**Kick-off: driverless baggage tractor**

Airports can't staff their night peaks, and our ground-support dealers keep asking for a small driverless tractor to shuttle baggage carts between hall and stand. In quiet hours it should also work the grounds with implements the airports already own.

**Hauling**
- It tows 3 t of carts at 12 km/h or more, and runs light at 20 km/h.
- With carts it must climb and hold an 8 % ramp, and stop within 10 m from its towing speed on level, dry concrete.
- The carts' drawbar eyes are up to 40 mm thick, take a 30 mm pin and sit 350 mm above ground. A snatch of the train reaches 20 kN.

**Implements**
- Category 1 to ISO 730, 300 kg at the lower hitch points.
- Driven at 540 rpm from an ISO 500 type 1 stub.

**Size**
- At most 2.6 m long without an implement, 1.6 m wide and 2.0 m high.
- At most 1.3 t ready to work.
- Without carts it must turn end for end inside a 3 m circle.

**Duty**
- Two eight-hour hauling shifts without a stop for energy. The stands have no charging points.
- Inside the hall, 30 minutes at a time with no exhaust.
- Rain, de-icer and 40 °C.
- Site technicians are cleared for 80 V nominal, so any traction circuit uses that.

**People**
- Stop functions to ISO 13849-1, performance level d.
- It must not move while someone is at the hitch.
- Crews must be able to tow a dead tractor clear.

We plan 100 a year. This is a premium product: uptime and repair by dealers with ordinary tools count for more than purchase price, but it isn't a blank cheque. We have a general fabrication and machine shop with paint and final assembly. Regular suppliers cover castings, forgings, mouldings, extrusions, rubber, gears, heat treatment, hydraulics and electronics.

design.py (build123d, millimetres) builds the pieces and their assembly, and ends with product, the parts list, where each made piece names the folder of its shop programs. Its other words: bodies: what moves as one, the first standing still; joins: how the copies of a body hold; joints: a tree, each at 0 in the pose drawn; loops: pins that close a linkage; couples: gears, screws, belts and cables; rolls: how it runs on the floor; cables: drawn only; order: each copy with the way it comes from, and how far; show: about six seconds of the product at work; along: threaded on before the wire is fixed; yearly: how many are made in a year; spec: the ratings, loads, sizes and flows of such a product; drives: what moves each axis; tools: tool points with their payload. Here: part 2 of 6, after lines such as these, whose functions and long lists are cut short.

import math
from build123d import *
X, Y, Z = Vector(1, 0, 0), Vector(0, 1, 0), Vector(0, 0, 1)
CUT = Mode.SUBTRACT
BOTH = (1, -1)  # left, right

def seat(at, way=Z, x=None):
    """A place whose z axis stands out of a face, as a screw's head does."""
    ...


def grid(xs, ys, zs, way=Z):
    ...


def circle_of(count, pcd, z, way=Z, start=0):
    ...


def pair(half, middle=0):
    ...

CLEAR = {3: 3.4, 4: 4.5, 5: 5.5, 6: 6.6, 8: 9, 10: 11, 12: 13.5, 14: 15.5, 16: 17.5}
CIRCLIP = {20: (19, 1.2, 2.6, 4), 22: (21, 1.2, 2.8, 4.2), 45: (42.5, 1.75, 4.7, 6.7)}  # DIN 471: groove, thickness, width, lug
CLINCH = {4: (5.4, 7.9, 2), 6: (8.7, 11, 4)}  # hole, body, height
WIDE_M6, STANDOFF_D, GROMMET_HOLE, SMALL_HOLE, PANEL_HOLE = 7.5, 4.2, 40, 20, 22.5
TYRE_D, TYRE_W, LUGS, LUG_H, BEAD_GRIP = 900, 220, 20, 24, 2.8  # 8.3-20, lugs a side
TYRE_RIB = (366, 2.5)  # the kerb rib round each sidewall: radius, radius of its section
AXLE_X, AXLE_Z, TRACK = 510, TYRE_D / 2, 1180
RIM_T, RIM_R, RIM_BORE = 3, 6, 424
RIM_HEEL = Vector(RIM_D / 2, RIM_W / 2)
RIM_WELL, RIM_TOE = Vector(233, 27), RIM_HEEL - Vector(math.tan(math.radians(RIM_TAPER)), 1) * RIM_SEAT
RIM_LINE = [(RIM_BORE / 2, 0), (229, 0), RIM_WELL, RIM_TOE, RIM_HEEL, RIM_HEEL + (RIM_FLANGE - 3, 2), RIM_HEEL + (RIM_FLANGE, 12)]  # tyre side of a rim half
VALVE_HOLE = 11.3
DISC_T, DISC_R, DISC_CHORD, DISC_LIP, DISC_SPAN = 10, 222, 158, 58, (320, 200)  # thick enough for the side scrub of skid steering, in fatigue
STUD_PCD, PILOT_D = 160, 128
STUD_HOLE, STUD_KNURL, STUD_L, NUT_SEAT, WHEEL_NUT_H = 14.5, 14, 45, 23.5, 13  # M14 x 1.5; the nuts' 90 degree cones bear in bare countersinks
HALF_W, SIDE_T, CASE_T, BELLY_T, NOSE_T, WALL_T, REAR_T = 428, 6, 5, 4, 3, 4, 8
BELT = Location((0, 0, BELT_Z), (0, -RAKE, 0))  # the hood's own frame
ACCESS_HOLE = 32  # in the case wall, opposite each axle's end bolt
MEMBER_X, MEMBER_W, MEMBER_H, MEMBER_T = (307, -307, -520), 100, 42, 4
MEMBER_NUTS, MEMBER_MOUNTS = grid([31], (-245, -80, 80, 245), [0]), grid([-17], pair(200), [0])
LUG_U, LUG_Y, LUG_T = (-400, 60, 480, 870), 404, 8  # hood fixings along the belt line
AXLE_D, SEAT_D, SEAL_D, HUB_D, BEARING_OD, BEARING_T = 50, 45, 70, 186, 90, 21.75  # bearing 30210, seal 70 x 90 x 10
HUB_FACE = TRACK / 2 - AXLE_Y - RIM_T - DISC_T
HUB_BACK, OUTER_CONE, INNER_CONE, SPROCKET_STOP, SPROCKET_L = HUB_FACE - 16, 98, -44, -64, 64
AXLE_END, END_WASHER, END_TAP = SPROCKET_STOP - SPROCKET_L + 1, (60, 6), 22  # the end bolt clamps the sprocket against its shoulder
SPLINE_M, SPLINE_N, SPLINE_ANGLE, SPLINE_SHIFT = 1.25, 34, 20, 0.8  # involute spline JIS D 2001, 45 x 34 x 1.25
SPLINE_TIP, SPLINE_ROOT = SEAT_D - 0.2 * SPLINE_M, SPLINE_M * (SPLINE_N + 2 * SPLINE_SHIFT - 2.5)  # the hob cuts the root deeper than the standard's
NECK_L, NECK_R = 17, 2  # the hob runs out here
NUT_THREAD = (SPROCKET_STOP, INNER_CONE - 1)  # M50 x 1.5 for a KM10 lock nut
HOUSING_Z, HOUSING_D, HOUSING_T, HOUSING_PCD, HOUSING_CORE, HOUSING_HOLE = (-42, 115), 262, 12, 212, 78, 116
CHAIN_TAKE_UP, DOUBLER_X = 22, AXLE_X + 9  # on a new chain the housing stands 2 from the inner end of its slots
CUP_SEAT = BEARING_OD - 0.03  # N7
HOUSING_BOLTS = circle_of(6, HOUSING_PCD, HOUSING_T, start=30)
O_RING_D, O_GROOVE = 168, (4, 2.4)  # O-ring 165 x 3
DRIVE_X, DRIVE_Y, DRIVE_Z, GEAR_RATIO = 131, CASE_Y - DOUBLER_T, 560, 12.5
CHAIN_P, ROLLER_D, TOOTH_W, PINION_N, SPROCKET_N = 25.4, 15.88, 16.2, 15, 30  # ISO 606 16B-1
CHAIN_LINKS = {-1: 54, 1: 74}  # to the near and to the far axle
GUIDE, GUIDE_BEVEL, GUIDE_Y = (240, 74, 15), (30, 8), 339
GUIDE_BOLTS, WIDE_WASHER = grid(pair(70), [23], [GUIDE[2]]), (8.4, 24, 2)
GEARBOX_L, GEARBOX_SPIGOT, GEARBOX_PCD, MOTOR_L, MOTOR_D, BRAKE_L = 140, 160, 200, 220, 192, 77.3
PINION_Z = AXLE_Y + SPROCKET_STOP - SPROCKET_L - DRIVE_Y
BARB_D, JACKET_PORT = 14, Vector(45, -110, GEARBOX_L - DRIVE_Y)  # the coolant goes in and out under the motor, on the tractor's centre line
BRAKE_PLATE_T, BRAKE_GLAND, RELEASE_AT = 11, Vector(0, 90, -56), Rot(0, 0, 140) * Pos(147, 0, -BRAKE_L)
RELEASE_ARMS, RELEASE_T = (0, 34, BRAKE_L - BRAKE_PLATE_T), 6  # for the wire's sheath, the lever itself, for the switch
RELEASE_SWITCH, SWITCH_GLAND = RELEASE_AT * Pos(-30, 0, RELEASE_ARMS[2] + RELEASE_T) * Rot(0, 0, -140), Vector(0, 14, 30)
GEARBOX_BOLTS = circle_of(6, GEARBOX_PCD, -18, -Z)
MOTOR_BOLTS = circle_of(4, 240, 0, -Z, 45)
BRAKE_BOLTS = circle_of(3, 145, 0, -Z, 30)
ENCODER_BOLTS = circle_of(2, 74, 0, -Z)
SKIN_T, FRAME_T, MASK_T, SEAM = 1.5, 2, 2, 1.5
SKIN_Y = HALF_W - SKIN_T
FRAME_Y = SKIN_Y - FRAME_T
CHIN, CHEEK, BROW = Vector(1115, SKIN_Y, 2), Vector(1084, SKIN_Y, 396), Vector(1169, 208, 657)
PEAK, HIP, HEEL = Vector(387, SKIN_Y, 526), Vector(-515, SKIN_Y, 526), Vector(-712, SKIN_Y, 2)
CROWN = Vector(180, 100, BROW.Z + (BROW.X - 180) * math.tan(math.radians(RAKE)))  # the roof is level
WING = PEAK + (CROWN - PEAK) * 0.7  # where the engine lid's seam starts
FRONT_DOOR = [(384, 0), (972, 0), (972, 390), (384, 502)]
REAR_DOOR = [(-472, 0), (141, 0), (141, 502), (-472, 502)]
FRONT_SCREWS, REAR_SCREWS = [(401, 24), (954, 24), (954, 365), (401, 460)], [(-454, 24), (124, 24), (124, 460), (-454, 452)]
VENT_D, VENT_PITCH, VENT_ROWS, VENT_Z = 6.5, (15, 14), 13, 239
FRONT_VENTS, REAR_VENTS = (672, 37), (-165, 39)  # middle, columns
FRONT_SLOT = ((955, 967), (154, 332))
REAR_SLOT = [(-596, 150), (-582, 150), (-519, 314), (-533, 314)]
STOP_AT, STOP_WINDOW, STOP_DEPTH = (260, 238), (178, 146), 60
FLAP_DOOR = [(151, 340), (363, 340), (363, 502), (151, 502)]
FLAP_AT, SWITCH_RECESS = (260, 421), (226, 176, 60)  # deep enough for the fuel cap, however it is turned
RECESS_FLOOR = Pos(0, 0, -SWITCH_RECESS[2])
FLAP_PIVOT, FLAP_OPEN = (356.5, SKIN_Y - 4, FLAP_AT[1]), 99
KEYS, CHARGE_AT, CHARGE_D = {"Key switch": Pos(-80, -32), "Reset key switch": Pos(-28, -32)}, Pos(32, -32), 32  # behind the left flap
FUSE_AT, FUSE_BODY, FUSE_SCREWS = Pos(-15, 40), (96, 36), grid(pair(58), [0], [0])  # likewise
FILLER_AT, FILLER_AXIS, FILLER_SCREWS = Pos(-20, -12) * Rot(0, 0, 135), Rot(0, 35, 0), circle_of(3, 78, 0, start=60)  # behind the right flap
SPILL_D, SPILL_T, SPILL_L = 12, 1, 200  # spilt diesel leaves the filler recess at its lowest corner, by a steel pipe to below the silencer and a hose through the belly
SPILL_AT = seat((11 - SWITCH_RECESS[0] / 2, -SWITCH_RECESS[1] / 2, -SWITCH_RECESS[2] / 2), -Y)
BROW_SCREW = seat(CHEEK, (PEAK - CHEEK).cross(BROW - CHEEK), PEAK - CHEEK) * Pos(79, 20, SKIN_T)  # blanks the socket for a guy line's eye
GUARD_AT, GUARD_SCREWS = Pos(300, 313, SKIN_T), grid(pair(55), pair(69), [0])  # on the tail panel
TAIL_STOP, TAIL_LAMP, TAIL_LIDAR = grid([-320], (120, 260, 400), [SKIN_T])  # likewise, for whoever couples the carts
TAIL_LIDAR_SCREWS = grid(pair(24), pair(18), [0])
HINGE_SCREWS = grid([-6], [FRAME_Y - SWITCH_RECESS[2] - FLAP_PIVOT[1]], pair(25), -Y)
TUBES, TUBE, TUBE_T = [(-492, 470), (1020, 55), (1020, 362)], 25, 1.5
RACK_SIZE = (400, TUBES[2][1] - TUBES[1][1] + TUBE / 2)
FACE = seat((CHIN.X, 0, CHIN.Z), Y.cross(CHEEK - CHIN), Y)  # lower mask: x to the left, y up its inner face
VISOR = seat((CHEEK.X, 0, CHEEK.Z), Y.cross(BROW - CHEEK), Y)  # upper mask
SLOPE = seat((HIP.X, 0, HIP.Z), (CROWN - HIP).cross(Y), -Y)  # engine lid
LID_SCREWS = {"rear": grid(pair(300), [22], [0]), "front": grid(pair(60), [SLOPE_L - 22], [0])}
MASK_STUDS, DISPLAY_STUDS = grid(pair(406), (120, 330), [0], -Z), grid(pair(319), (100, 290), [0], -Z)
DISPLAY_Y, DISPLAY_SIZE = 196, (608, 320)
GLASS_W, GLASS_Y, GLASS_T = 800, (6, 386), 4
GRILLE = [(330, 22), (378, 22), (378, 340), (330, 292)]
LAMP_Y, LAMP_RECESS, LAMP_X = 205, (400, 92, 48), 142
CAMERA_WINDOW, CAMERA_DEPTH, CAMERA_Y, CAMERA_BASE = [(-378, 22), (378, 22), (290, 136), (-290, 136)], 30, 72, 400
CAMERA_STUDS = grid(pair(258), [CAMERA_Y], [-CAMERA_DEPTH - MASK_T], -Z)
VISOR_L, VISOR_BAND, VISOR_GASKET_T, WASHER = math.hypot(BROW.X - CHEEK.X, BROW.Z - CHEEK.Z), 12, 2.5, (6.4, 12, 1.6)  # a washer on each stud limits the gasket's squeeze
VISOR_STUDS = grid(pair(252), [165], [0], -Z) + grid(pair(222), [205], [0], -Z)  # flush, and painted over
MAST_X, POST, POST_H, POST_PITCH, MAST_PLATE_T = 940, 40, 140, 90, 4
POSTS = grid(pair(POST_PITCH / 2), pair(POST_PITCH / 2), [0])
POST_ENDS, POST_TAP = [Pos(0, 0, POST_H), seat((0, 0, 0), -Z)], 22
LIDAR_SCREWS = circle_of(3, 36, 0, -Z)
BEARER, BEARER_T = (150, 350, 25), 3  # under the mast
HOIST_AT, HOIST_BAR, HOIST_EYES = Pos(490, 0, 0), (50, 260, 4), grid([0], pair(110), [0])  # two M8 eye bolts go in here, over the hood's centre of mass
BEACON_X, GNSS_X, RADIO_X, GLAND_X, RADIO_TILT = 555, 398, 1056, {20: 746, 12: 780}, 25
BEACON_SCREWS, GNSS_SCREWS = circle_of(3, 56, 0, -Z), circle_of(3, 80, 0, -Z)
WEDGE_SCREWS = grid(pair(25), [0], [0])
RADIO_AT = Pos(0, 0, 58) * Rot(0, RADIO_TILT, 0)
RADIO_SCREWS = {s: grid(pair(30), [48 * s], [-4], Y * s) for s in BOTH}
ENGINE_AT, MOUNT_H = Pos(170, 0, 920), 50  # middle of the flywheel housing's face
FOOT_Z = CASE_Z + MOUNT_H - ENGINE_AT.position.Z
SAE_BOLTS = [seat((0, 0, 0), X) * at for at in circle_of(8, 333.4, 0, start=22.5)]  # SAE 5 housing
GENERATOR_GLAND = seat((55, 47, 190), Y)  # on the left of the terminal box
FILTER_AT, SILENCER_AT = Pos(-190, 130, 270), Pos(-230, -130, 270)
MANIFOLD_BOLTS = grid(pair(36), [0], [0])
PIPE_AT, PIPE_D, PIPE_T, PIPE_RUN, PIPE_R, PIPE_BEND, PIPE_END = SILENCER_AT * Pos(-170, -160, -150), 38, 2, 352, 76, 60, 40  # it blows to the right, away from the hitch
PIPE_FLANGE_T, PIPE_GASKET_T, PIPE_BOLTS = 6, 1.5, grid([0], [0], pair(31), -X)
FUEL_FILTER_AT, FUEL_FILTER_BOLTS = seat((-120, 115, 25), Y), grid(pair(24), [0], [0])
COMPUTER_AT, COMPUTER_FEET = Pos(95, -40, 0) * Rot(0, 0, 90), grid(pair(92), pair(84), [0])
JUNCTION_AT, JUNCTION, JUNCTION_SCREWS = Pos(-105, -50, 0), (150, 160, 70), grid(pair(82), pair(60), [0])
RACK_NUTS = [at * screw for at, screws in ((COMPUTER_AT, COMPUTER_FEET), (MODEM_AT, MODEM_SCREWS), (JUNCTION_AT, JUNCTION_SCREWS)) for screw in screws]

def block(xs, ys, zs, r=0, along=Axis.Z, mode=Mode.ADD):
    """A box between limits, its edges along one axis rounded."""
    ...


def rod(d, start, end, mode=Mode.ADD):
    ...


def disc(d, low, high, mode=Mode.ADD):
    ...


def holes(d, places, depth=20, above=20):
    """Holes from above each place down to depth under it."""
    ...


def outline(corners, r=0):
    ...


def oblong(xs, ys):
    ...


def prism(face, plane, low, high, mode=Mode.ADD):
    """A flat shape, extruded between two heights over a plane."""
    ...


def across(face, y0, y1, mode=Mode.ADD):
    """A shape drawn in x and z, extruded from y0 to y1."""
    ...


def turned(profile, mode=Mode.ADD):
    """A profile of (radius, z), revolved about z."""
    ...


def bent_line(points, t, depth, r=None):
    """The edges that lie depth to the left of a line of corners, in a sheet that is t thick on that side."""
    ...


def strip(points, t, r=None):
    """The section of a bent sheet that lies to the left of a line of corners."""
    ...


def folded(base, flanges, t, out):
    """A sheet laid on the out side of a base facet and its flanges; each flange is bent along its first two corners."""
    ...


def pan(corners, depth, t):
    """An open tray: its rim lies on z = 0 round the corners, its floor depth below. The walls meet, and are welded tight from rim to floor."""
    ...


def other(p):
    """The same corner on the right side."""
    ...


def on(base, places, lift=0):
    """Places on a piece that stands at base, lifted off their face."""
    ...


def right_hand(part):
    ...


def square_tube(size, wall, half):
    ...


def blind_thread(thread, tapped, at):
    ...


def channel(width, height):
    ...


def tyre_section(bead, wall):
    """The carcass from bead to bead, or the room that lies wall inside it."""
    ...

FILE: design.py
def make_tyre():
    """Air presses its beads against the flanges; their toes are moulded smaller than the seats."""
    toe, edge = (RIM_TOE + RIM_HEEL) / 2 - X * BEAD_GRIP, TYRE_W / 2 - 4
    with BuildPart() as lug:
        Sphere(TYRE_D / 2)
        across(outline([(54, -14), (28, -18), (-14, 40), (-45, edge), (-9, edge), (18, 46)]), 355, 500, Mode.INTERSECT)
        prism(outline([(452, edge - 46), (460, edge + 10), (402, edge + 10)]), Plane.YZ, -60, 60, CUT)
    with BuildPart() as tyre:
        turned(tyre_section(bent_line([toe, *RIM_LINE[4:6]], RIM_T, 0, RIM_R), 0))
        with Locations(*grid([0], [0], pair(TYRE_W / 2 - TYRE_RIB[1]))):
            Torus(*TYRE_RIB)
        bars = [lug.part, lug.part.mirror(Plane.XY)]
        add([bars[k % 2].rotate(Axis.Z, 180 * k / LUGS) for k in range(2 * LUGS)])
        turned(tyre_section([Edge.make_line(toe, (280, 60))], 10), CUT)
    return tyre.part


def make_tyre_valve():
    with BuildPart() as valve:
        turned([(0, -7), (7, -7), (7, -RIM_T), (VALVE_HOLE / 2, -RIM_T), (VALVE_HOLE / 2, 0), (7, 0), (4, 14), (4, 24), (5, 24), (5, 33), (0, 33)])
    return valve.part


# ---------------------------------------------------------------- axles
def axle_profile():
    """(radius, z) from the inner end to the wheel's pilot, without undercuts. The outer cone's seat is m6; the inner one's is j6, light enough for the lock nut to move it."""
    tip, light, fit, step = SPLINE_TIP / 2, AXLE_D / 2 + 0.002, AXLE_D / 2 + 0.009, OUTER_CONE + 4  # a puller's jaws go into the step behind the outer cone
    return [(tip - 1, AXLE_END), (tip, AXLE_END + 1), (tip, SPROCKET_STOP), (AXLE_D / 2 - 1, SPROCKET_STOP), (AXLE_D / 2, SPROCKET_STOP + 1), (AXLE_D / 2, NUT_THREAD[1]),
            (light, NUT_THREAD[1] + THREAD_RELIEF[2]), (light, WAIST[0][1]), (fit, WAIST[-1][1]), (fit, OUTER_CONE - 1), (fit + 1, OUTER_CONE), (29, OUTER_CONE),
            (29, step), (SEAL_D / 2 - 1, step), (SEAL_D / 2, step + 2), (SEAL_D / 2, HUB_BACK - 4), (SEAL_D / 2 + 4, HUB_BACK), (HUB_D / 2 - 1, HUB_BACK), (HUB_D / 2, HUB_BACK + 1),
            (HUB_D / 2, HUB_FACE - 1), (HUB_D / 2 - 1, HUB_FACE), (PILOT_D / 2, HUB_FACE), (PILOT_D / 2, HUB_FACE + DISC_T + 1), (PILOT_D / 2 - 1, HUB_FACE + DISC_T + 2)]


THREAD_RELIEF = (47.6, NUT_THREAD[1], 4.15)  # diameter, from z, width
NECK = [(SPLINE_TIP / 2, SPROCKET_STOP - NECK_L), (SPLINE_ROOT / 2 - 0.1, SPROCKET_STOP - NECK_L + 5), (SPLINE_ROOT / 2 - 0.1, SPROCKET_STOP), (AXLE_D / 2, SPROCKET_STOP)]
WAIST = [(AXLE_D / 2 + 0.1, INNER_CONE + 24), (AXLE_D / 2 - 0.5, INNER_CONE + 27), (AXLE_D / 2 - 0.5, OUTER_CONE - 25), (AXLE_D / 2 + 0.1, OUTER_CONE - 22)]  # between the seats


def groove(d, z, width):
    turned(oblong((d / 2, d / 2 + 5), (z, z + width)), CUT)


def spline(play=0):
    """The outline of the shaft's teeth, one on +x; their short involute flanks are drawn as chords."""
    angle = math.radians(SPLINE_ANGLE)

    def flank(d):
        roll = math.acos(SPLINE_M * SPLINE_N * math.cos(angle) / d)
        half = (math.pi / 2 + 2 * SPLINE_SHIFT * math.tan(angle) + play / SPLINE_M) / SPLINE_N + math.tan(angle) - angle - math.tan(roll) + roll
        return Vector(math.cos(half), math.sin(half)) * d / 2
    tooth = [other(flank(SPLINE_ROOT)), other(flank(SEAT_D)), flank(SEAT_D), flank(SPLINE_ROOT)]
    return outline([p.rotate(Axis.Z, 360 * k / SPLINE_N) for k in range(SPLINE_N) for p in tooth])


def splined_end(low, high):
    prism(Face(Wire.make_circle(SEAT_D / 2 + 1), [spline().outer_wire()]), Plane.XY, low, high, CUT)


def make_axle():
    neck = outline([*NECK, (AXLE_D / 2, NECK[0][1])])
    with BuildPart() as axle:
        turned([(0, AXLE_END), *axle_profile(), (0, axle_profile()[-1][1])])
        groove(*THREAD_RELIEF)
        turned(WAIST, CUT)
        turned(neck.fillet_2d(NECK_R, [neck.vertices().sort_by_distance((*NECK[2], 0))[0]]), CUT)
        splined_end(AXLE_END, NECK[1][1])
        blind_thread(12, END_TAP, seat((0, 0, AXLE_END), -Z))
        holes(STUD_HOLE, circle_of(6, STUD_PCD, HUB_FACE), 17)
    return axle.part


def make_end_washer():
    with BuildPart() as washer:
        turned(oblong((CLEAR[12] / 2, END_WASHER[0] / 2), (0, END_WASHER[1])))
    return washer.part


HOUSING_SKIN = [(56, HOUSING_Z[0]), (57, 0), (HOUSING_D / 2, 0), (HOUSING_D / 2, HOUSING_T), (72, HOUSING_T), (58, 30), (54, HOUSING_Z[1])]
HOUSING_SEATS = (INNER_CONE + BEARING_T, OUTER_CONE - BEARING_T)  # the shoulders under the two cups


def make_axle_housing():
    (low, high), (inner, outer), r = HOUSING_Z, HOUSING_SEATS, CUP_SEAT / 2
    with BuildPart() as housing:
        turned([*HOUSING_SKIN, (r + 1, high), (r, high - 2), (r, outer), (HOUSING_CORE / 2, outer), (HOUSING_CORE / 2, inner), (r, inner), (r, low + 2), (r + 1, low)])
        turned(oblong(pair(O_GROOVE[0] / 2, O_RING_D / 2), (0, O_GROOVE[1])), CUT)
        with BuildSketch():
            with Locations(*[(at.position.X, at.position.Y) for at in HOUSING_BOLTS]):
                SlotCenterToCenter(CHAIN_TAKE_UP, CLEAR[14])
        extrude(amount=HOUSING_T, mode=CUT)
    return housing.part


def make_bearing_cup():
    with BuildPart() as cup:
        turned([(36.7, 0), (BEARING_OD / 2 - 1.5, 0), (BEARING_OD / 2, 1.5), (BEARING_OD / 2, 17), (41.6, 17)])
    return cup.part


def make_bearing_cone():
    """The inner ring with its twenty rollers."""
    with BuildPart() as cone:
        turned([(AXLE_D / 2, 1.75), (29.9, 1.75), (29.9, 4.35), (28.8, 4.35), (31.75, 17.95), (35, 17.95), (35, BEARING_T), (AXLE_D / 2 + 1.5, BEARING_T), (AXLE_D / 2, BEARING_T - 1.5)])
        with Locations(*[at * Rot(0, 14.12, 0) for at in circle_of(20, 70, 11.15)]):
            Cone(4.46, 4.91, 13.6)
    return cone.part


def make_shaft_seal():
    r, rim = SEAL_D / 2, BEARING_OD / 2
    with BuildPart() as seal:
        turned([(r + 2.2, 0), (rim - 0.7, 0), (rim, 1), (rim, 9), (rim - 0.7, 10), (rim - 2.6, 10), (rim - 2.6, 2.8), (r + 3, 2.8), (r + 3.5, 9.5), (r + 2.3, 9.5), (r, 7.2), (r + 2, 2.8)])
    return seal.part


def make_o_ring():
    with BuildPart() as ring:
        Torus(O_RING_D / 2, 1.5)
    return ring.part


def make_lock_nut():
    with BuildPart() as nut:
        turned([(AXLE_D / 2, 0), (30.5, 0), (35, 3), (35, 14), (AXLE_D / 2, 14)])
        with PolarLocations(35, 4):
            Box(5, 6, 40, mode=CUT)
    return nut.part


def make_wheel_stud():
    with BuildPart() as stud:
        disc(24, 0, 6)
        disc(STUD_HOLE + 0.1, -STUD_KNURL, 0)  # the knurl, at its mean diameter
        disc(14, -STUD_L, 0)
    return stud.part


def make_wheel_nut():
    """Its cone meets the disc's face on z = 0."""
    with BuildPart() as nut:
        turned([(0, -3.5), (NUT_SEAT / 2 - 3.5, -3.5), (NUT_SEAT / 2 + 0.5, 0.5), (NUT_SEAT / 2 + 0.5, 2.5), (0, 2.5)])
        hexagon(19, 2.5, WHEEL_NUT_H)
        disc(14, -3.5, WHEEL_NUT_H, CUT)
    return nut.part


def make_access_plug():
    with BuildPart() as plug:
        add(make_grommet(ACCESS_HOLE, ACCESS_HOLE - 8, CASE_T))
        disc(ACCESS_HOLE, 0, 2.5)
    return plug.part


# ---------------------------------------------------------------- chain drive
def pitch_radius(teeth):
    return CHAIN_P / 2 / math.sin(math.pi / teeth)


def toothed(teeth, low):
    """A ring of ISO 606 teeth, with a gap on +x."""
    r, root = pitch_radius(teeth), 0.505 * ROLLER_D + 0.1
    wrap = math.radians(60 - 45 / teeth)
    end = Vector(r - root * math.cos(wrap), root * math.sin(wrap))
    tip = end + Vector(math.sin(wrap), math.cos(wrap)) * 12
    with BuildSketch(mode=Mode.PRIVATE) as gap:
        with BuildLine():
            ThreePointArc(end, (r - root, 0), other(end))
            Polyline(other(end), other(tip), (r + 12, 0), tip, end)
        make_face()
    with BuildSketch(mode=Mode.PRIVATE) as wheel:
        Circle(r + 5)
        with PolarLocations(0, teeth):
            add(gap.sketch, mode=CUT)
    prism(wheel.sketch, Plane.XY, low, low + TOOTH_W)


def splined_hub():
    disc(76, 0, SPROCKET_L)
    disc(SEAT_D - 2 * SPLINE_M, 0, SPROCKET_L, CUT)
    prism(spline(0.04), Plane.XY, 0, SPROCKET_L, CUT)
    holes(SEAT_D + 0.4, grid([0], [0], (0, SPROCKET_L)), NECK_R, NECK_R)


def make_sprocket():
    with BuildPart() as sprocket:
        toothed(SPROCKET_N, 0)
        holes(50, circle_of(6, 150, 0))
        splined_hub()
    return sprocket.part


def make_twin_pinion():
    with BuildPart() as pinion:
        toothed(PINION_N, 0)
        toothed(PINION_N, SPROCKET_L - TOOTH_W)
        splined_hub()
    return pinion.part


def chain_pins(end):
    """The pins of the chain to one axle, seen from outside with the pinion at the origin, and the angle of a gap on the axle's sprocket."""
    span = Vector(end * AXLE_X + DRIVE_X, AXLE_Z - DRIVE_Z)
    r1, r2, step1, step2 = pitch_radius(PINION_N), pitch_radius(SPROCKET_N), 360 / PINION_N, 360 / SPROCKET_N
    heading, spread = math.degrees(math.atan2(span.Y, span.X)), math.degrees(math.asin((r2 - r1) / span.length))
    out, home = heading + 90 + spread, heading - 90 - spread
    taut = span.length * math.cos(math.radians(spread)) / CHAIN_P
    wrap1, wrap2 = (180 - 2 * spread) / step1, (180 + 2 * spread) / step2
    slack, phase, pins = CHAIN_LINKS[end] - taut - wrap1 - wrap2, out / step1 % 1, []
    for s in (k + phase for k in range(CHAIN_LINKS[end])):
        if s < taut:
            share, angle = s / taut, out
        elif s < taut + wrap2:
            share, angle = 1, out - (s - taut) * step2
        elif s < taut + wrap2 + slack:
            share, angle = 1 - (s - taut - wrap2) / slack, home
        else:
            share, angle = 0, home - (s - taut - wrap2 - slack) * step1
        pins.append(span * share + X.rotate(Axis.Z, angle) * (r1 + (r2 - r1) * share))
    return pins, out - (phase - taut) * step2


def roller_chain(end):
    pins = chain_pins(end)[0]
    links = [Location((p + q) / 2, (0, 0, math.degrees(math.atan2(q.Y - p.Y, q.X - p.X)))) for p, q in zip(pins, pins[1:] + pins[:1])]
    with BuildPart(mode=Mode.PRIVATE) as plate:
        with BuildSketch():
            SlotCenterToCenter(CHAIN_P, 21)
        extrude(amount=3.6)
    with BuildPart(mode=Mode.PRIVATE) as pin:
        disc(8.28, -18, 18)
        disc(ROLLER_D, -8.4, 8.4)
    with BuildPart() as chain:
        add([at * Pos(0, 0, s * (10.6 + 3.8 * (k % 2)) - 1.8) * plate.part for k, at in enumerate(links) for s in BOTH] + [Pos(p) * pin.part for p in pins])
    return chain.part


def make_short_chain():
    return roller_chain(-1)


def make_long_chain():
    return roller_chain(1)


def make_chain_guide():
    """The slack run's plates slide on it, in the oil, before they can reach the belly."""
    (length, width, height), (run, drop) = GUIDE, GUIDE_BEVEL
    half = [(length / 2, 0), (length / 2, height - drop), (length / 2 - run, height)]
    with BuildPart() as guide:
        across(outline(half + [(-x, z) for x, z in half[::-1]]), *pair(width / 2))
        holes(CLEAR[16], GUIDE_BOLTS)  # room to grow with the oil's warmth
    return guide.part


def motor_flange(low, high):
    """A round flange with four ears."""
    with BuildSketch(mode=Mode.PRIVATE) as shape:
        Circle(88)
        SlotOverall(268, 28, rotation=45)
        SlotOverall(268, 28, rotation=-45)
    prism(shape.sketch, Plane.XY, low, high)


def make_gearbox_case():
    with BuildPart() as case:
        turned([(0, 31), (GEARBOX_SPIGOT / 2 - 1, 31), (GEARBOX_SPIGOT / 2, 30), (GEARBOX_SPIGOT / 2, 0), (115, 0), (115, -18), (85, -18), (85, -80), (72, -90), (72, -GEARBOX_L), (0, -GEARBOX_L)])
        motor_flange(-GEARBOX_L, 16 - GEARBOX_L)
        holes(12, on(Pos(0, 0, -GEARBOX_L), MOTOR_BOLTS), 16)
        holes(CLEAR[12], GEARBOX_BOLTS, 18, 0)
        turned(oblong(pair(O_GROOVE[0] / 2, O_RING_D / 2), (0, -O_GROOVE[1])), CUT)
        for d, low, high in ((55.1, -10, 31), (130, -70.1, -9.9), (70, -100.1, -70), (50.1, -GEARBOX_L, -100), (110, -GEARBOX_L, 5 - GEARBOX_L)):
            disc(d, low, high, CUT)
    return case.part


def make_gearbox_output():
    """Planet carrier and output shaft."""
    with BuildPart() as shaft:
        end = PINION_Z + SPROCKET_L
        turned([(0, -70), (62, -70), (62, -10), (27.5, -10), (27.5, PINION_Z), (SPLINE_TIP / 2, PINION_Z), (SPLINE_TIP / 2, end + 6), (SPLINE_TIP / 2 - 1, end + 7), (0, end + 7)])
        groove(CIRCLIP[SEAT_D][0], end, 1.85)
        splined_end(PINION_Z, end + 7)
    return shaft.part


def make_gearbox_input():
    """Sun shaft, bored for the motor."""
    with BuildPart() as shaft:
        turned([(0, -70.5), (33, -70.5), (33, -100), (25, -100), (25, -134), (14, -134), (14, -90), (0, -90)])
        block((0, 17.3), pair(4), (-134, -90), mode=CUT)
    return shaft.part


def make_motor_stator():
    with BuildPart() as motor:
        disc(MOTOR_D - 12, -MOTOR_L, 0)
        disc(MOTOR_D, 20 - MOTOR_L, -20)  # water jacket
        block(pair(25), (JACKET_PORT.Y - 12, -85), pair(15, JACKET_PORT.Z), 5)
        rod(BARB_D, JACKET_PORT, JACKET_PORT - X * 2 * JACKET_PORT.X)
        motor_flange(-14, 0)
        disc(109.95, 0, 4)
        block(pair(45), (80, 145), (-170, -70), 8, Axis.Y)  # terminal box
        rod(34, (0, 124, -170), (0, 124, -185))
        disc(111, 29.9 - MOTOR_L, -29.9, CUT)
        disc(35.1, -MOTOR_L, 4, CUT)
        holes(CLEAR[12], MOTOR_BOLTS, 1, 14)
        holes(8, on(Pos(0, 0, -MOTOR_L), BRAKE_BOLTS), 18)
    return motor.part


def make_motor_rotor():
    """With its keys: 28 mm for the gearbox, 30 mm for the brake, and a 12 mm tail for the encoder."""
    with BuildPart() as rotor:
        for d, low, high in ((110, 30 - MOTOR_L, -30), (35, -MOTOR_L, 4), (27.98, 4, 48), (29.98, -MOTOR_L - BRAKE_PLATE_T - 32, -MOTOR_L), (12, -MOTOR_L - BRAKE_L - 24, -MOTOR_L)):
            disc(d, low, high)
        block((0, 17), pair(4), (8, 46))
        block((0, 18), pair(4), pair(13.5, -MOTOR_L - BRAKE_PLATE_T - 15.5))
    return rotor.part


def make_brake_body():
    """Steel friction plate, three sleeves, armature and coil body. The release lever, its wire and the arms for the wire's sheath and the switch are drawn as one with them."""
    armature = -BRAKE_PLATE_T - 11.2
    with BuildPart() as body:
        turned(oblong((30, 82.5), (0, -BRAKE_PLATE_T)))
        turned([(24.5, armature), (82, armature), (82, armature - 10), (82.5, armature - 10), (82.5, 2 - BRAKE_L), (80.5, -BRAKE_L), (24.5, -BRAKE_L)])
        for at in BRAKE_BOLTS:
            rod(13, at.position, at.position + Z * armature)
        for low, tip, half in zip(RELEASE_ARMS, (8, 8, -19), (8, 8, 11)):
            prism(outline(oblong((-70, tip), pair(half)), 4), RELEASE_AT, low, low + RELEASE_T)
        rod(3, RELEASE_AT.position, RELEASE_AT.position + Z * RELEASE_ARMS[1])
        holes(12, [RELEASE_SWITCH], RELEASE_T, 0)
        holes(8.4, BRAKE_BOLTS, 1, BRAKE_L)
        holes(4, on(Pos(0, 0, -BRAKE_L), ENCODER_BOLTS), 10)
        rod(12, BRAKE_GLAND - Y * 10, BRAKE_GLAND)
    return body.part


def make_release_handle():
    """Pulled and turned, it holds one brake off, so that a dead tractor can be towed; the release switch then bars a reset."""
    with BuildPart() as handle:
        turned([(0, -34), (6, -34), (6, 0), (10, 0), (10, 6), (7, 6), (7, 50), (4, 50), (4, 100), (0, 100)])
        rod(16, (-28, 0, 100), (28, 0, 100))
    return handle.part


def make_release_switch():
    """Its two contacts lie in the stop loops, and are closed only while the brake's lever is home and presses the plunger in."""
    lever = RELEASE_ARMS[1] - RELEASE_ARMS[2]
    with BuildPart() as switch:
        turned([(0, lever), (3, lever), (3, lever + 8), (6, lever + 8), (6, 12), (9, 12), (9, 40), (0, 40)])
        rod(9, Z * SWITCH_GLAND.Z, SWITCH_GLAND)
    return switch.part


def make_brake_disc():
    with BuildPart() as rotor:
        turned([(15, -0.1), (65, -0.1), (65, -11.1), (24, -11.1), (24, -30), (15, -30)])
        block((0, 18.3), pair(4), (-30, 0), mode=CUT)
    return rotor.part


def make_encoder_body():
    with BuildPart() as body:
        disc(58, -30, 0)
        block(pair(43), pair(7), (-2, 0), 4)
        holes(CLEAR[4], ENCODER_BOLTS)
        disc(13, -26, 0, CUT)
        disc(30.1, -20.1, -3.9, CUT)
        rod(10, (0, 27, -18), (0, 38, -18))
    return body.part


def make_encoder_hub():
    with BuildPart() as hub:
        turned(oblong((6, 15), (-20, -4)))
    return hub.part


def make_breather():
    with BuildPart() as breather:
        turned([(1.5, -8), (5, -8), (5, 0), (8, 0), (8, 5), (5, 5), (5, 9), (9, 9), (9, 16), (7, 18), (0, 18), (0, 12), (1.5, 12)])
    return breather.part


# ---------------------------------------------------------------- hood
def flank_seats(points, y):
    return [seat((x, y, z), Y * math.copysign(1, y)) for x, z in points]


def stop_window():
    return oblong(pair(STOP_WINDOW[0] / 2, STOP_AT[0]), pair(STOP_WINDOW[1] / 2, STOP_AT[1]))


def make_left_flank():
    with BuildPart() as flank:
        folded([HEEL, CHIN, CHEEK, PEAK, HIP], [[PEAK, HIP, WING]], SKIN_T, Y)
        for corners in (FRONT_DOOR, REAR_DOOR, FLAP_DOOR, REAR_SLOT, stop_window()):
            across(outline(corners), FRAME_Y, HALF_W + 1, CUT)
    return flank.part


def make_right_flank():
    return right_hand(make_left_flank())


def make_left_brow():
    with BuildPart() as brow:
        folded([BROW, PEAK, CROWN], [[BROW, PEAK, CHEEK]], SKIN_T, Z)
        holes(CLINCH[6][0], [BROW_SCREW])
    return brow.part


def make_right_brow():
    return right_hand(make_left_brow())


def make_roof():
    """Drawn level, with its top on z = 0."""
    with BuildPart() as roof:
        corners = [(BELT * Pos(p)).position for p in (BROW, CROWN, other(CROWN), other(BROW))]
        prism(outline([(p.X, p.Y) for p in corners]), Plane.XY, -SKIN_T, 0)
        holes(CLEAR[8], on(Pos(MAST_X, 0, 0), POSTS) + on(HOIST_AT, HOIST_EYES))
        holes(CLEAR[5], on(Pos(BEACON_X, 0, 0), BEACON_SCREWS) + on(Pos(GNSS_X, 0, 0), GNSS_SCREWS))
        holes(CLINCH[6][0], on(Pos(RADIO_X, 0, 0), WEDGE_SCREWS))
        holes(16, grid((BEACON_X, GNSS_X), [0], [0]))
        for thread, x in GLAND_X.items():
            holes(thread + 0.4, [Pos(x, 0, 0)])
    return roof.part


def make_mast_bearer():
    with BuildPart() as bearer:
        across(strip(channel(BEARER[0], BEARER[2]), BEARER_T), *pair(BEARER[1] / 2))
        holes(CLEAR[8], POSTS)
    return bearer.part


def make_hoist_bar():
    with BuildPart() as bar:
        block(pair(HOIST_BAR[0] / 2), pair(HOIST_BAR[1] / 2), (-HOIST_BAR[2], 0), 8)
        holes(CLEAR[8], HOIST_EYES)
    return bar.part


def make_computer_rack():
    """Computer, modem and junction box travel with the hood, as their sensors do."""
    half, high = [size / 2 for size in RACK_SIZE]
    with BuildPart() as rack:
        ribs = [[(x, y, z) for y, z in oblong(pair(high - TUBE), (-FRAME_T, -22))] for x in pair(half)]
        folded([(x, y, -FRAME_T) for x, y in oblong(pair(half), pair(high))], ribs, FRAME_T, Z)
        holes(CLINCH[4][0], RACK_NUTS)
        for at in (COMPUTER_AT, JUNCTION_AT):
            prism(outline(oblong(pair(66), pair(66)), 20), at, -5, 5, CUT)
        prism(outline(oblong(pair(66), (110, 180)), 20), JUNCTION_AT, -5, 5, CUT)
    return rack.part


def vents(middle, columns, rows=VENT_ROWS):
    """The outlines of a field of vent holes."""
    return [Wire.make_circle(VENT_D / 2, Plane((middle[0] + (i - (columns - 1) / 2) * VENT_PITCH[0], middle[1] + (k - (rows - 1) / 2) * VENT_PITCH[1], 0)))
            for i in range(columns) for k in range(rows)]


def make_tail_panel():
    """Drawn flat, x to the right and y up its inner face."""
    with BuildPart() as tail:
        with BuildSketch():
            add(outline(oblong(pair(SKIN_Y), (0, (HIP - HEEL).length))))
            RectangleRounded(190, 90, 10, mode=CUT)  # for the rear plate's upstand
            with Locations((0, 280)):
                with GridLocations(110, 18, 4, 21):
                    SlotOverall(100, 10, mode=CUT)  # the cooling air leaves here
            with Locations((GUARD_AT.position.X, GUARD_AT.position.Y)):
                SlotOverall(120, 96, mode=CUT)  # passes the tail pipe and its flange
        extrude(amount=SKIN_T)
        holes(CLINCH[6][0], on(GUARD_AT, GUARD_SCREWS))
        holes(PANEL_HOLE, [TAIL_STOP, TAIL_LAMP, TAIL_LIDAR])
        holes(CLEAR[4], on(TAIL_LIDAR, TAIL_LIDAR_SCREWS))
    return tail.part


def make_engine_lid():
    with BuildPart() as lid:
        hip, crown = HIP + (CROWN - HIP) * 0.003, CROWN + (HIP - CROWN) * 0.003
        wing = [HIP + (CROWN - HIP) * 0.02, crown, WING + (CROWN - WING) * 0.015 + (HIP - WING) * 0.003]
        folded([hip, crown, other(crown), other(hip)], [wing, [other(p) for p in wing]], SKIN_T, Z)
        holes(CLEAR[6], on(SLOPE, LID_SCREWS["rear"] + LID_SCREWS["front"]))
    return lid.part


def lid_ledge(corner, half, lid_way, fixed_way, screws):
    """An angle under a seam of the hood: one leg is welded on, the other carries the lid."""
    p, q = Vector(corner.X, half, corner.Z), Vector(corner.X, -half, corner.Z)
    a, b = [Vector(way.X, 0, way.Z).normalized() for way in (lid_way, fixed_way)]
    with BuildPart() as ledge:
        folded([p, q, q + a * 40, p + a * 40], [[p, q, q + b * 25, p + b * 25]], FRAME_T, -Z)
        holes(CLINCH[6][0], on(SLOPE, screws), 4)
    return ledge.part


def make_rear_ledge():
    return lid_ledge(HIP, 380, CROWN - HIP, HEEL - HIP, LID_SCREWS["rear"])


def make_front_ledge():
    return lid_ledge(CROWN, 92, HIP - CROWN, BROW - CROWN, LID_SCREWS["front"])

def make_left_frame():
    """Backs the flank: it seats the panels, and has a sill for the hull and a flange for the mask."""
    def front(y, s):
        return (FACE * Pos(y, s, -FRAME_T)).position
    rear, toe = HEEL.X + 25, front(FRAME_Y, 0).X
    edge = [(rear, FRAME_Y, FRAME_T), (toe - 10, FRAME_Y, FRAME_T), front(FRAME_Y, 30), front(FRAME_Y, 385), (PEAK.X, FRAME_Y, PEAK.Z - 9), (HIP.X + 6, FRAME_Y, HIP.Z - 9)]
    sill = [(x, y, FRAME_T) for x, y in oblong((rear + 5, toe - 30), (FRAME_Y, LUG_Y - 14))]
    flange = [front(y, s) for s, y in oblong((60, 365), (FRAME_Y, 392))]
    with BuildPart() as frame:
        folded(edge, [sill, flange], FRAME_T, Y)
        (x1, x0), (z1, z0) = pair(STOP_WINDOW[0] / 2, STOP_AT[0]), pair(STOP_WINDOW[1] / 2, STOP_AT[1])
        for corners in ([(394, 60), (420, 42), (935, 42), (968, 60), (968, 338), (930, 345), (915, 380), (430, 472), (420, 440), (394, 430)],
                        [(-460, 60), (-435, 42), (105, 42), (131, 60), (131, 430), (105, 440), (95, 482), (-425, 482), (-435, 432), (-460, 422)],
                        [(151, 350), (320, 350), (320, 338), (368, 338), (368, 504), (320, 504), (320, 492), (151, 492)],
                        [(x0, z1), (x0 + 18, z1 - 20), (x0, z1 - 44), (x0, z0 + 30), (x0 + 22, z0), (x1 - 22, z0), (x1, z0 + 30), (x1, z1 - 44), (x1 - 18, z1 - 20), (x1, z1)],
                        [(-640, 60), (-510, 60), (-510, 400)], oblong((165, 360), (42, 135)), [(1000, 85), (1075, 85), (1055, 330), (1000, 330)]):
            across(outline(corners, 3), FRAME_Y - 1, HALF_W, CUT)
        holes(CLINCH[6][0], flank_seats(FRONT_SCREWS + REAR_SCREWS, SKIN_Y), 4)
        holes(10, grid(LUG_U, [LUG_Y], [0]))
        holes(WIDE_M6, on(FACE, MASK_STUDS))
    return frame.part


def make_right_frame():
    return right_hand(make_left_frame())


def make_cross_tube():
    return square_tube(TUBE, TUBE_T, FRAME_Y)


def side_panel(door, field, screws):
    """A perforated panel, a seam's width inside its opening."""
    (x0, _), (x1, _), (_, z1), (_, z0) = door
    edge = outline([(x0 + SEAM, CHIN.Z), (x1 - SEAM, CHIN.Z), (x1 - SEAM, z1 - 2 * SEAM), (x0 + SEAM, z0 - 2 * SEAM)], 2)
    across(Face(edge.outer_wire(), vents((field[0], VENT_Z), field[1])), *pair(SKIN_T / 2))
    holes(CLEAR[6], flank_seats(screws, 1))


def make_front_panel():
    with BuildPart() as panel:
        side_panel(FRONT_DOOR, FRONT_VENTS, FRONT_SCREWS)
        across(outline(oblong(*FRONT_SLOT), 2), *pair(5), CUT)
    return panel.part


def make_rear_panel():
    with BuildPart() as panel:
        side_panel(REAR_DOOR, REAR_VENTS, REAR_SCREWS)
    return panel.part


def make_switch_flap():
    """Drawn about its pivot, with a finger notch in the free edge."""
    free, half = FLAP_DOOR[0][0] + SEAM - FLAP_PIVOT[0], FLAP_DOOR[2][1] - FLAP_AT[1] - SEAM
    with BuildPart() as flap:
        across(outline(oblong((free, 3), pair(half)), 2), 4, 4 + SKIN_T)
        across(outline(oblong((free - 10, free + 15), pair(58)), 2), 0, 10, CUT)
    return flap.part


def make_hinge_base():
    back = HINGE_SCREWS[0].position.Y
    with BuildPart() as hinge:
        block((-13, 1.5), (back, back + 8), pair(41))
        for s in BOTH:
            block(pair(1.5), (back, 0), (25.1 * s, 41 * s))
            disc(7, 25.1 * s, 41 * s)
        disc(4, -26, 26)
        holes(4, HINGE_SCREWS, 8)
    return hinge.part


def make_hinge_leaf():
    with BuildPart() as leaf:
        block((-30, 0), (2, 4), pair(25))
        disc(7.6, -25, 25)
        disc(4, -25, 25, CUT)
    return leaf.part


def make_stop_recess():
    with BuildPart() as recess:
        pan(oblong(pair(STOP_WINDOW[0] / 2 + 1), pair(STOP_WINDOW[1] / 2 + 1)), STOP_DEPTH, 2)
        disc(PANEL_HOLE, -80, 0, CUT)
    return recess.part


def flap_recess():
    pan(oblong(pair(SWITCH_RECESS[0] / 2), pair(SWITCH_RECESS[1] / 2)), SWITCH_RECESS[2], 2)
    holes(CLEAR[4], [RECESS_FLOOR * Pos(FLAP_PIVOT[0] - FLAP_AT[0] + at.position.X, at.position.Z) for at in HINGE_SCREWS])


def make_switch_recess():
    with BuildPart() as recess:
        flap_recess()
        holes(PANEL_HOLE, on(RECESS_FLOOR, KEYS.values()))
        holes(CHARGE_D + 0.5, [RECESS_FLOOR * CHARGE_AT])
        prism(outline(oblong(*[pair(size / 2 + 0.5) for size in FUSE_BODY]), 4), RECESS_FLOOR * FUSE_AT, -5, 5, CUT)
        holes(CLINCH[4][0], on(RECESS_FLOOR * FUSE_AT, FUSE_SCREWS))
    return recess.part


def make_filler_recess():
    with BuildPart() as recess:
        flap_recess()
        holes(62, [RECESS_FLOOR * FILLER_AT])
        holes(CLEAR[4], on(RECESS_FLOOR * FILLER_AT, FILLER_SCREWS))
        holes(SPILL_D + 0.25, [SPILL_AT])
    return recess.part


def make_spill_pipe():
    with BuildPart() as pipe:
        turned(oblong((SPILL_D / 2 - SPILL_T, SPILL_D / 2), (0, SPILL_L)))
    return pipe.part


def make_mask():
    with BuildPart() as mask:
        folded([CHIN, CHEEK, other(CHEEK), other(CHIN)], [[CHEEK, other(CHEEK), other(BROW), BROW]], MASK_T, X)
        prism(outline(oblong(pair(DISPLAY_SIZE[0] / 2 - 4), pair(DISPLAY_SIZE[1] / 2 - 4, DISPLAY_Y)), 5), FACE, -1, 5, CUT)
        with BuildSketch(Plane(FACE)):  # air slots beside the display
            for s in BOTH:
                with Locations(*[(s * 354, 42 + 20 * k) for k in range(13)]):
                    SlotOverall(42, 8, rotation=30 * s)
        extrude(amount=MASK_T, mode=CUT)
        prism(outline(oblong(pair(LAMP_RECESS[0] / 2 - 1), pair(LAMP_RECESS[1] / 2 - 1, LAMP_Y)), 5), VISOR, -1, 5, CUT)
        prism(outline(CAMERA_WINDOW, 5), VISOR, -1, 5, CUT)
        holes(6, on(FACE, MASK_STUDS + DISPLAY_STUDS) + on(VISOR, VISOR_STUDS))
    return mask.part


def visor_band(ears=False):
    """An arch that follows brows and roof behind the upper mask; its ears reach in beside the lamp recess."""
    top, side, lean = VISOR_L - 0.85, VISOR_L - 0.5, math.atan2(CHEEK.Y - BROW.Y, VISOR_L)  # roof and brows close in by so much behind the mask

    def edge(y, inset=0):
        return (BROW.Y + (side - y) * math.tan(lean) - inset / math.cos(lean), y)
    ear = [edge(146, VISOR_BAND), (edge(254, VISOR_BAND)[0], 146), edge(254, VISOR_BAND)] * ears
    half = [edge(top), edge(4), edge(4, VISOR_BAND), *ear, edge(top - VISOR_BAND, VISOR_BAND)]
    return outline(half + [(-x, y) for x, y in half[::-1]], 5)


def make_visor_frame():
    """Its slots let the mask come in square to its lower panel."""
    with BuildPart() as frame:
        with BuildSketch():
            add(visor_band(ears=True))
            with Locations(*[at.position + Y * 2.5 for at in VISOR_STUDS]):
                SlotCenterToCenter(5, 7, rotation=90, mode=CUT)
        extrude(amount=-FRAME_T)
    return frame.part


def make_visor_gasket():
    with BuildPart() as gasket:
        prism(visor_band(), Plane.XY, -VISOR_GASKET_T / 2, VISOR_GASKET_T / 2)
    return gasket.part


def make_lamp_recess():
    with BuildPart() as recess:
        pan(oblong(pair(LAMP_RECESS[0] / 2), pair(LAMP_RECESS[1] / 2)), LAMP_RECESS[2], MASK_T)
        holes(CLEAR[6], grid((*pair(18, LAMP_X), *pair(60), *pair(18, -LAMP_X)), [0], [-LAMP_RECESS[2]]))
        holes(12, grid((-LAMP_X, 0, LAMP_X), [0], [-LAMP_RECESS[2]]))
    return recess.part


def make_camera_recess():
    with BuildPart() as recess:
        x, y = CAMERA_WINDOW[1]
        pan([(4 - x, y), (x - 4, y), (x - 4, y + 16), *CAMERA_WINDOW[2:], (4 - x, y + 16)], CAMERA_DEPTH, MASK_T)
        holes(62, grid(pair(CAMERA_BASE / 2), [CAMERA_Y], [-CAMERA_DEPTH]))
        holes(6, CAMERA_STUDS)
    return recess.part


def make_front_glass():
    with BuildPart() as glass:
        with BuildSketch():
            add(outline(oblong(pair(GLASS_W / 2), GLASS_Y), 6))
            for s in BOTH:
                add(outline([(s * x, y) for x, y in GRILLE], 4), mode=CUT)
        extrude(amount=GLASS_T)
    return glass.part


def make_display():
    with BuildPart() as display:
        block(pair(DISPLAY_SIZE[0] / 2), pair(DISPLAY_SIZE[1] / 2, DISPLAY_Y), (-18, 0), 4)
        block(pair(90), pair(50, DISPLAY_Y), (-34, -18), 6)
        for y in {at.position.Y for at in DISPLAY_STUDS}:
            block(pair(329), pair(10, y), (-3, 0), 4)
        holes(CLEAR[6], DISPLAY_STUDS)
    return display.part


def make_stereo_camera():
    back = -CAMERA_DEPTH - MASK_T
    with BuildPart() as camera:
        block(pair(240), pair(35, CAMERA_Y), (back - 55, back), 12)
        block(pair(270), pair(12, CAMERA_Y), (back - 3, back), 5)
        holes(CLEAR[6], CAMERA_STUDS)
        for x in pair(CAMERA_BASE / 2):
            rod(26, (x, CAMERA_Y, back), (x, CAMERA_Y, back + 5))
        rod(16, (0, CAMERA_Y, back - 55), (0, CAMERA_Y, back - 67))
    return camera.part


def make_lens_ring():
    with BuildPart() as ring:
        turned([(13, 0), (30, 0), (30, 7), (27, 7), (13, 3)])
    return ring.part


def lamp_body(width, height, stud):
    with BuildPart() as lamp:
        block(pair(width / 2), pair(height / 2), (0, 36), 6)
        for x in pair(stud):
            rod(6, (x, 0, 0), (x, 0, -11))
        disc(10, -8, 0)
    return lamp.part


def lamp_lens(width, height):
    with BuildPart() as lens:
        block(pair(width / 2), pair(height / 2), (36, 40), 5)
    return lens.part


def make_head_lamp():
    return lamp_body(74, 70, 18)


def make_head_lamp_lens():
    return lamp_lens(68, 64)


def make_light_bar():
    return lamp_body(166, 38, 60)


def make_light_bar_lens():
    return lamp_lens(160, 32)


def make_stop_body():
    with BuildPart() as body:
        turned([(0, -42), (9.5, -42), (9.5, -16), (11, -16), (11, 0), (24, 0), (24, 14), (6.05, 14), (6.05, 11), (8.1, 11), (8.1, 2), (0, 2)])
    return body.part


def make_stop_head():
    with BuildPart() as head:
        with BuildSketch(Plane.XZ):
            with BuildLine():
                Polyline((0, 56), (0, 7), (8, 7), (8, 11), (6, 11), (6, 20), (38, 20), (41, 24), (41, 31))
                RadiusArc((41, 31), (0, 56), -47)
            make_face()
        revolve(axis=Axis.Z)
    return head.part


def make_key_switch():
    with BuildPart() as switch:
        turned([(0, -42), (9.5, -42), (9.5, -16), (11, -16), (11, 0), (15, 0), (14, 14), (0, 14)])
        block(pair(11), pair(1.5), (14, 36), 1)
    return switch.part


def make_charge_socket():
    """A plug in it opens both stop loops. Its pilot pins make last and break first, and work the charge relay. Drawn with its cap on."""
    r = CHARGE_D / 2
    with BuildPart() as socket:
        turned([(0, -42), (r - 2, -42), (r - 2, -16), (r, -16), (r, 0), (r + 6, 0), (r + 6, 4), (r + 2, 4), (r + 2, 10), (r + 6, 10), (r + 6, 30), (0, 30)])
    return socket.part


def make_tail_lamp():
    with BuildPart() as lamp:
        turned([(0, -42), (9.5, -42), (9.5, -16), (11, -16), (11, 0), (25, 0), (25, 14), (22, 44), (0, 44)])
        fillet(lamp.edges().sort_by(Axis.Z)[-1], 8)
    return lamp.part


def make_tail_lidar():
    """Sees the whole half space behind the tail panel: the hitch, the links and the ground round them."""
    with BuildPart() as lidar:
        with Locations((0, 0, 32)):
            Sphere(26)
        block(pair(32.5), pair(32.5), (0, 32), 8)
        disc(14, -12, 0)
        holes(4, TAIL_LIDAR_SCREWS, 0, 10)
    return lidar.part


def make_panel_nut():
    with BuildPart() as nut:
        with BuildSketch():
            RegularPolygon(13.5, 6, major_radius=False)
            Circle(11, mode=CUT)
        extrude(amount=6)
    return nut.part


# ---------------------------------------------------------------- roof
def post_section():
    """40 x 40 profile with four 8 mm slots."""
    with BuildSketch() as section:
        RectangleRounded(POST, POST, 3)
        with PolarLocations(0, 4):
            add(outline([(21, 4), (16, 4), (16, 10), (13.5, 10), (7.5, 4), (7.5, -4), (13.5, -10), (16, -10), (16, -4), (21, -4)]), mode=CUT)
        Circle(3.4, mode=CUT)
    return section.sketch


def make_mast_post():
    with BuildPart() as post:
        prism(post_section(), Plane.XY, 0, POST_H)
        holes(8, POST_ENDS, POST_TAP)
    return post.part


def make_mast_plate():
    with BuildPart() as plate:
        block(pair((POST_PITCH + POST) / 2), pair((POST_PITCH + POST) / 2), (0, MAST_PLATE_T), 3)
        holes(CLEAR[8], POSTS)
        holes(CLEAR[4], LIDAR_SCREWS)
    return plate.part


def make_lidar_case():
    with BuildPart() as lidar:
        turned([(0, 0), (50, 0), (50, 22), (44, 22), (44, 91), (50, 91), (50, 97), (46, 100), (0, 100)])
        rod(14, (-45, 0, 11), (-66, 0, 11))
        holes(4, LIDAR_SCREWS, 10)
    return lidar.part


def make_lidar_window():
    with BuildPart() as window:
        turned(oblong((44, 49), (22, 91)))
    return window.part


def make_beacon_base():
    with BuildPart() as base:
        turned([(0, -8), (6, -8), (6, 0), (50, 0), (50, 5), (46, 8), (48, 26), (0, 26)])
        holes(5, BEACON_SCREWS, 12, 0)
    return base.part


def make_beacon_lens():
    with BuildPart() as lens:
        turned([(0, 26), (48, 26), (41, 90), (0, 90)])
        fillet(lens.edges().sort_by(Axis.Z)[-1], 9)
        turned([(0, 26), (45, 26), (38, 82), (0, 86)], CUT)
    return lens.part


def make_gnss_base():
    with BuildPart() as base:
        turned([(0, -10), (6, -10), (6, 0), (70, 0), (72, 26), (0, 26)])
        holes(5, GNSS_SCREWS, 12, 0)
    return base.part


def make_gnss_dome():
    with BuildPart() as dome:
        with BuildSketch(Plane.XZ):
            with BuildLine():
                Polyline((0, 54), (0, 26), (75, 26), (75, 31))
                RadiusArc((75, 31), (0, 54), -135)
            make_face()
        revolve(axis=Axis.Z)
    return dome.part


def make_antenna_bracket():
    rise = 42 * math.tan(math.radians(RADIO_TILT))
    with BuildPart() as bracket:
        cheeks = [[(-42, y, 2), (42, y, 2), (42, y, 61 - rise), (-42, y, 61 + rise)] for y in pair(48)]
        folded([(x, y, 2) for x, y in oblong(pair(42), pair(48))], cheeks, 2, -Z)
        holes(CLEAR[6], WEDGE_SCREWS)
        holes(CLEAR[4], on(RADIO_AT, RADIO_SCREWS[1] + RADIO_SCREWS[-1]))
    return bracket.part


def make_radio_antenna():
    with BuildPart() as antenna:
        block(pair(50), pair(48), (-10, 4), 5)
        block((-56, 58), pair(52), (4, 16), 8)
        holes(4, RADIO_SCREWS[1] + RADIO_SCREWS[-1], 10, 0)
    return antenna.part


# ---------------------------------------------------------------- power plant
def engine_feet(end):
    """Where the front (1) or rear (-1) rubber mounts meet the generator set."""
    return grid([end * (MEMBER_X[0] + MEMBER_MOUNTS[0].position.X) - ENGINE_AT.position.X], pair(MEMBER_MOUNTS[0].position.Y), [FOOT_Z])


def bearer(end):
    x = engine_feet(end)[0].position.X
    block(pair(26, x), pair(226), (FOOT_Z, FOOT_Z + 12), 10)
    block(pair(24, x), pair(34), (FOOT_Z, -68))
    holes(CLEAR[10], engine_feet(end))


def make_engine():
    """Three-cylinder diesel; the crankshaft lies on x, the flywheel housing's face on x = 0."""
    with BuildPart() as engine:
        prism(outline([(-115, -70), (115, -70), (115, 50), (80, 110), (80, 215), (-80, 215), (-80, 110), (-115, 50)], 12), Plane.YZ, -410, -60)  # crankcase
        block((-395, -90), pair(95), (-175, -60), 25)  # sump
        block((-405, -65), pair(88), (210, 295), 12)  # head
        block((-390, -80), pair(60), (285, 355), 22, Axis.X)  # rocker cover
        rod(40, (-330, 0, 350), (-330, 0, 372))  # oil filler
        rod(356, (-22, 0, 0), (0, 0, 0))
        rod(330, (-75, 0, 0), (-22, 0, 0))
        rod(314.3, (-8, 0, 0), (0, 0, 0), CUT)
        block((-445, -400), pair(100), (-80, 196), 30, Axis.X)  # gear case
        for d, y, z in ((120, 0, 0), (90, 0, 150), (64, -150, 150)):  # pulleys of crank, water pump and alternator
            rod(30, (-470, y, z), (-420, y, z))
            rod(d, (-484, y, z), (-464, y, z))
        rod(110, (-450, -150, 150), (-415, -150, 150))
        block((-440, -422), (-140, -70), (128, 160))
        rod(80, (-240, -140, -10), (-70, -140, -10))  # starter
        rod(76, (-340, 110, -10), (-340, 195, -10))  # oil filter
        block((-330, -170), (75, 150), (70, 170), 10)  # injection pump
        for x in (-300, -250, -200):
            rod(14, (x, 120, 170), (x, 120, 200))
        for at in (FILTER_AT, SILENCER_AT):  # manifolds, each with a flange on top
            x, y, z = at.position
            block((-370, -100), (math.copysign(85, y), y), (225, 262), 10, Axis.Y)
            block(pair(50, x), pair(26, y), (235, z), 12)
            holes(8, on(at, MANIFOLD_BOLTS), 16)
        rod(28, (-440, 50, 235), (-400, 50, 235))  # water outlet
        block(pair(16, -428), (90, 216), (56, 88), 8, Axis.Y)
        rod(28, (-428, 200, 40), (-428, 200, 66))  # water inlet
        bearer(-1)
        holes(10, SAE_BOLTS, 18)
        holes(8, on(FUEL_FILTER_AT, FUEL_FILTER_BOLTS), 16)
    return engine.part


def make_generator():
    with BuildPart() as generator:
        rod(314.2, (-5, 0, 0), (0, 0, 0))
        rod(356, (0, 0, 0), (12, 0, 0))
        rod(280, (12, 0, 0), (140, 0, 0))
        for x in range(36, 100, 14):
            rod(300, (x, 0, 0), (x + 5, 0, 0))  # cooling ribs
        x, y, z = GENERATOR_GLAND.position
        block(pair(32, x), pair(y - 12), (120, z + 26), 6)  # terminal box
        rod(40, (x, 0, z), (x, y, z))  # cable gland
        bearer(1)
        holes(CLEAR[10], SAE_BOLTS)
    return generator.part


def make_engine_mount():
    with BuildPart() as mount:
        turned([(0, -20), (5, -20), (5, 0), (25, 0), (25, 3), (23, MOUNT_H / 2), (25, MOUNT_H - 3), (25, MOUNT_H), (5, MOUNT_H), (5, MOUNT_H - 14), (0, MOUNT_H - 14)])
    return mount.part


def manifold_elbow(y, z):
    """A flange on the manifold, and a pipe from it to a canister whose axis lies at y, z."""
    block(pair(50), pair(24), (0, 8), 12)
    holes(CLEAR[8], MANIFOLD_BOLTS)
    block(pair(19), (-math.copysign(19, y), y + math.copysign(19, y)), (8, 46), 12, Axis.Y)
    rod(36, (0, y, 20), (0, y, z))


def make_air_filter():
    with BuildPart() as cleaner:
        manifold_elbow(140, -60)
        rod(130, (-150, 140, -60), (100, 140, -60))
        rod(140, (-180, 140, -60), (-140, 140, -60))
        rod(45, (60, 140, -60), (60, 225, -60))
    return cleaner.part


def make_silencer():
    with BuildPart() as silencer:
        manifold_elbow(-160, -150)
        rod(150, (-150, -160, -150), (150, -160, -150))  # over its lagging
        outlet = SILENCER_AT.inverse() * PIPE_AT
        rod(86, outlet.position, outlet.position + X * 20)
        rod(PIPE_D - 2 * PIPE_T, outlet.position, outlet.position + X * 60, CUT)
        holes(8, on(outlet, PIPE_BOLTS), 18)
    return silencer.part
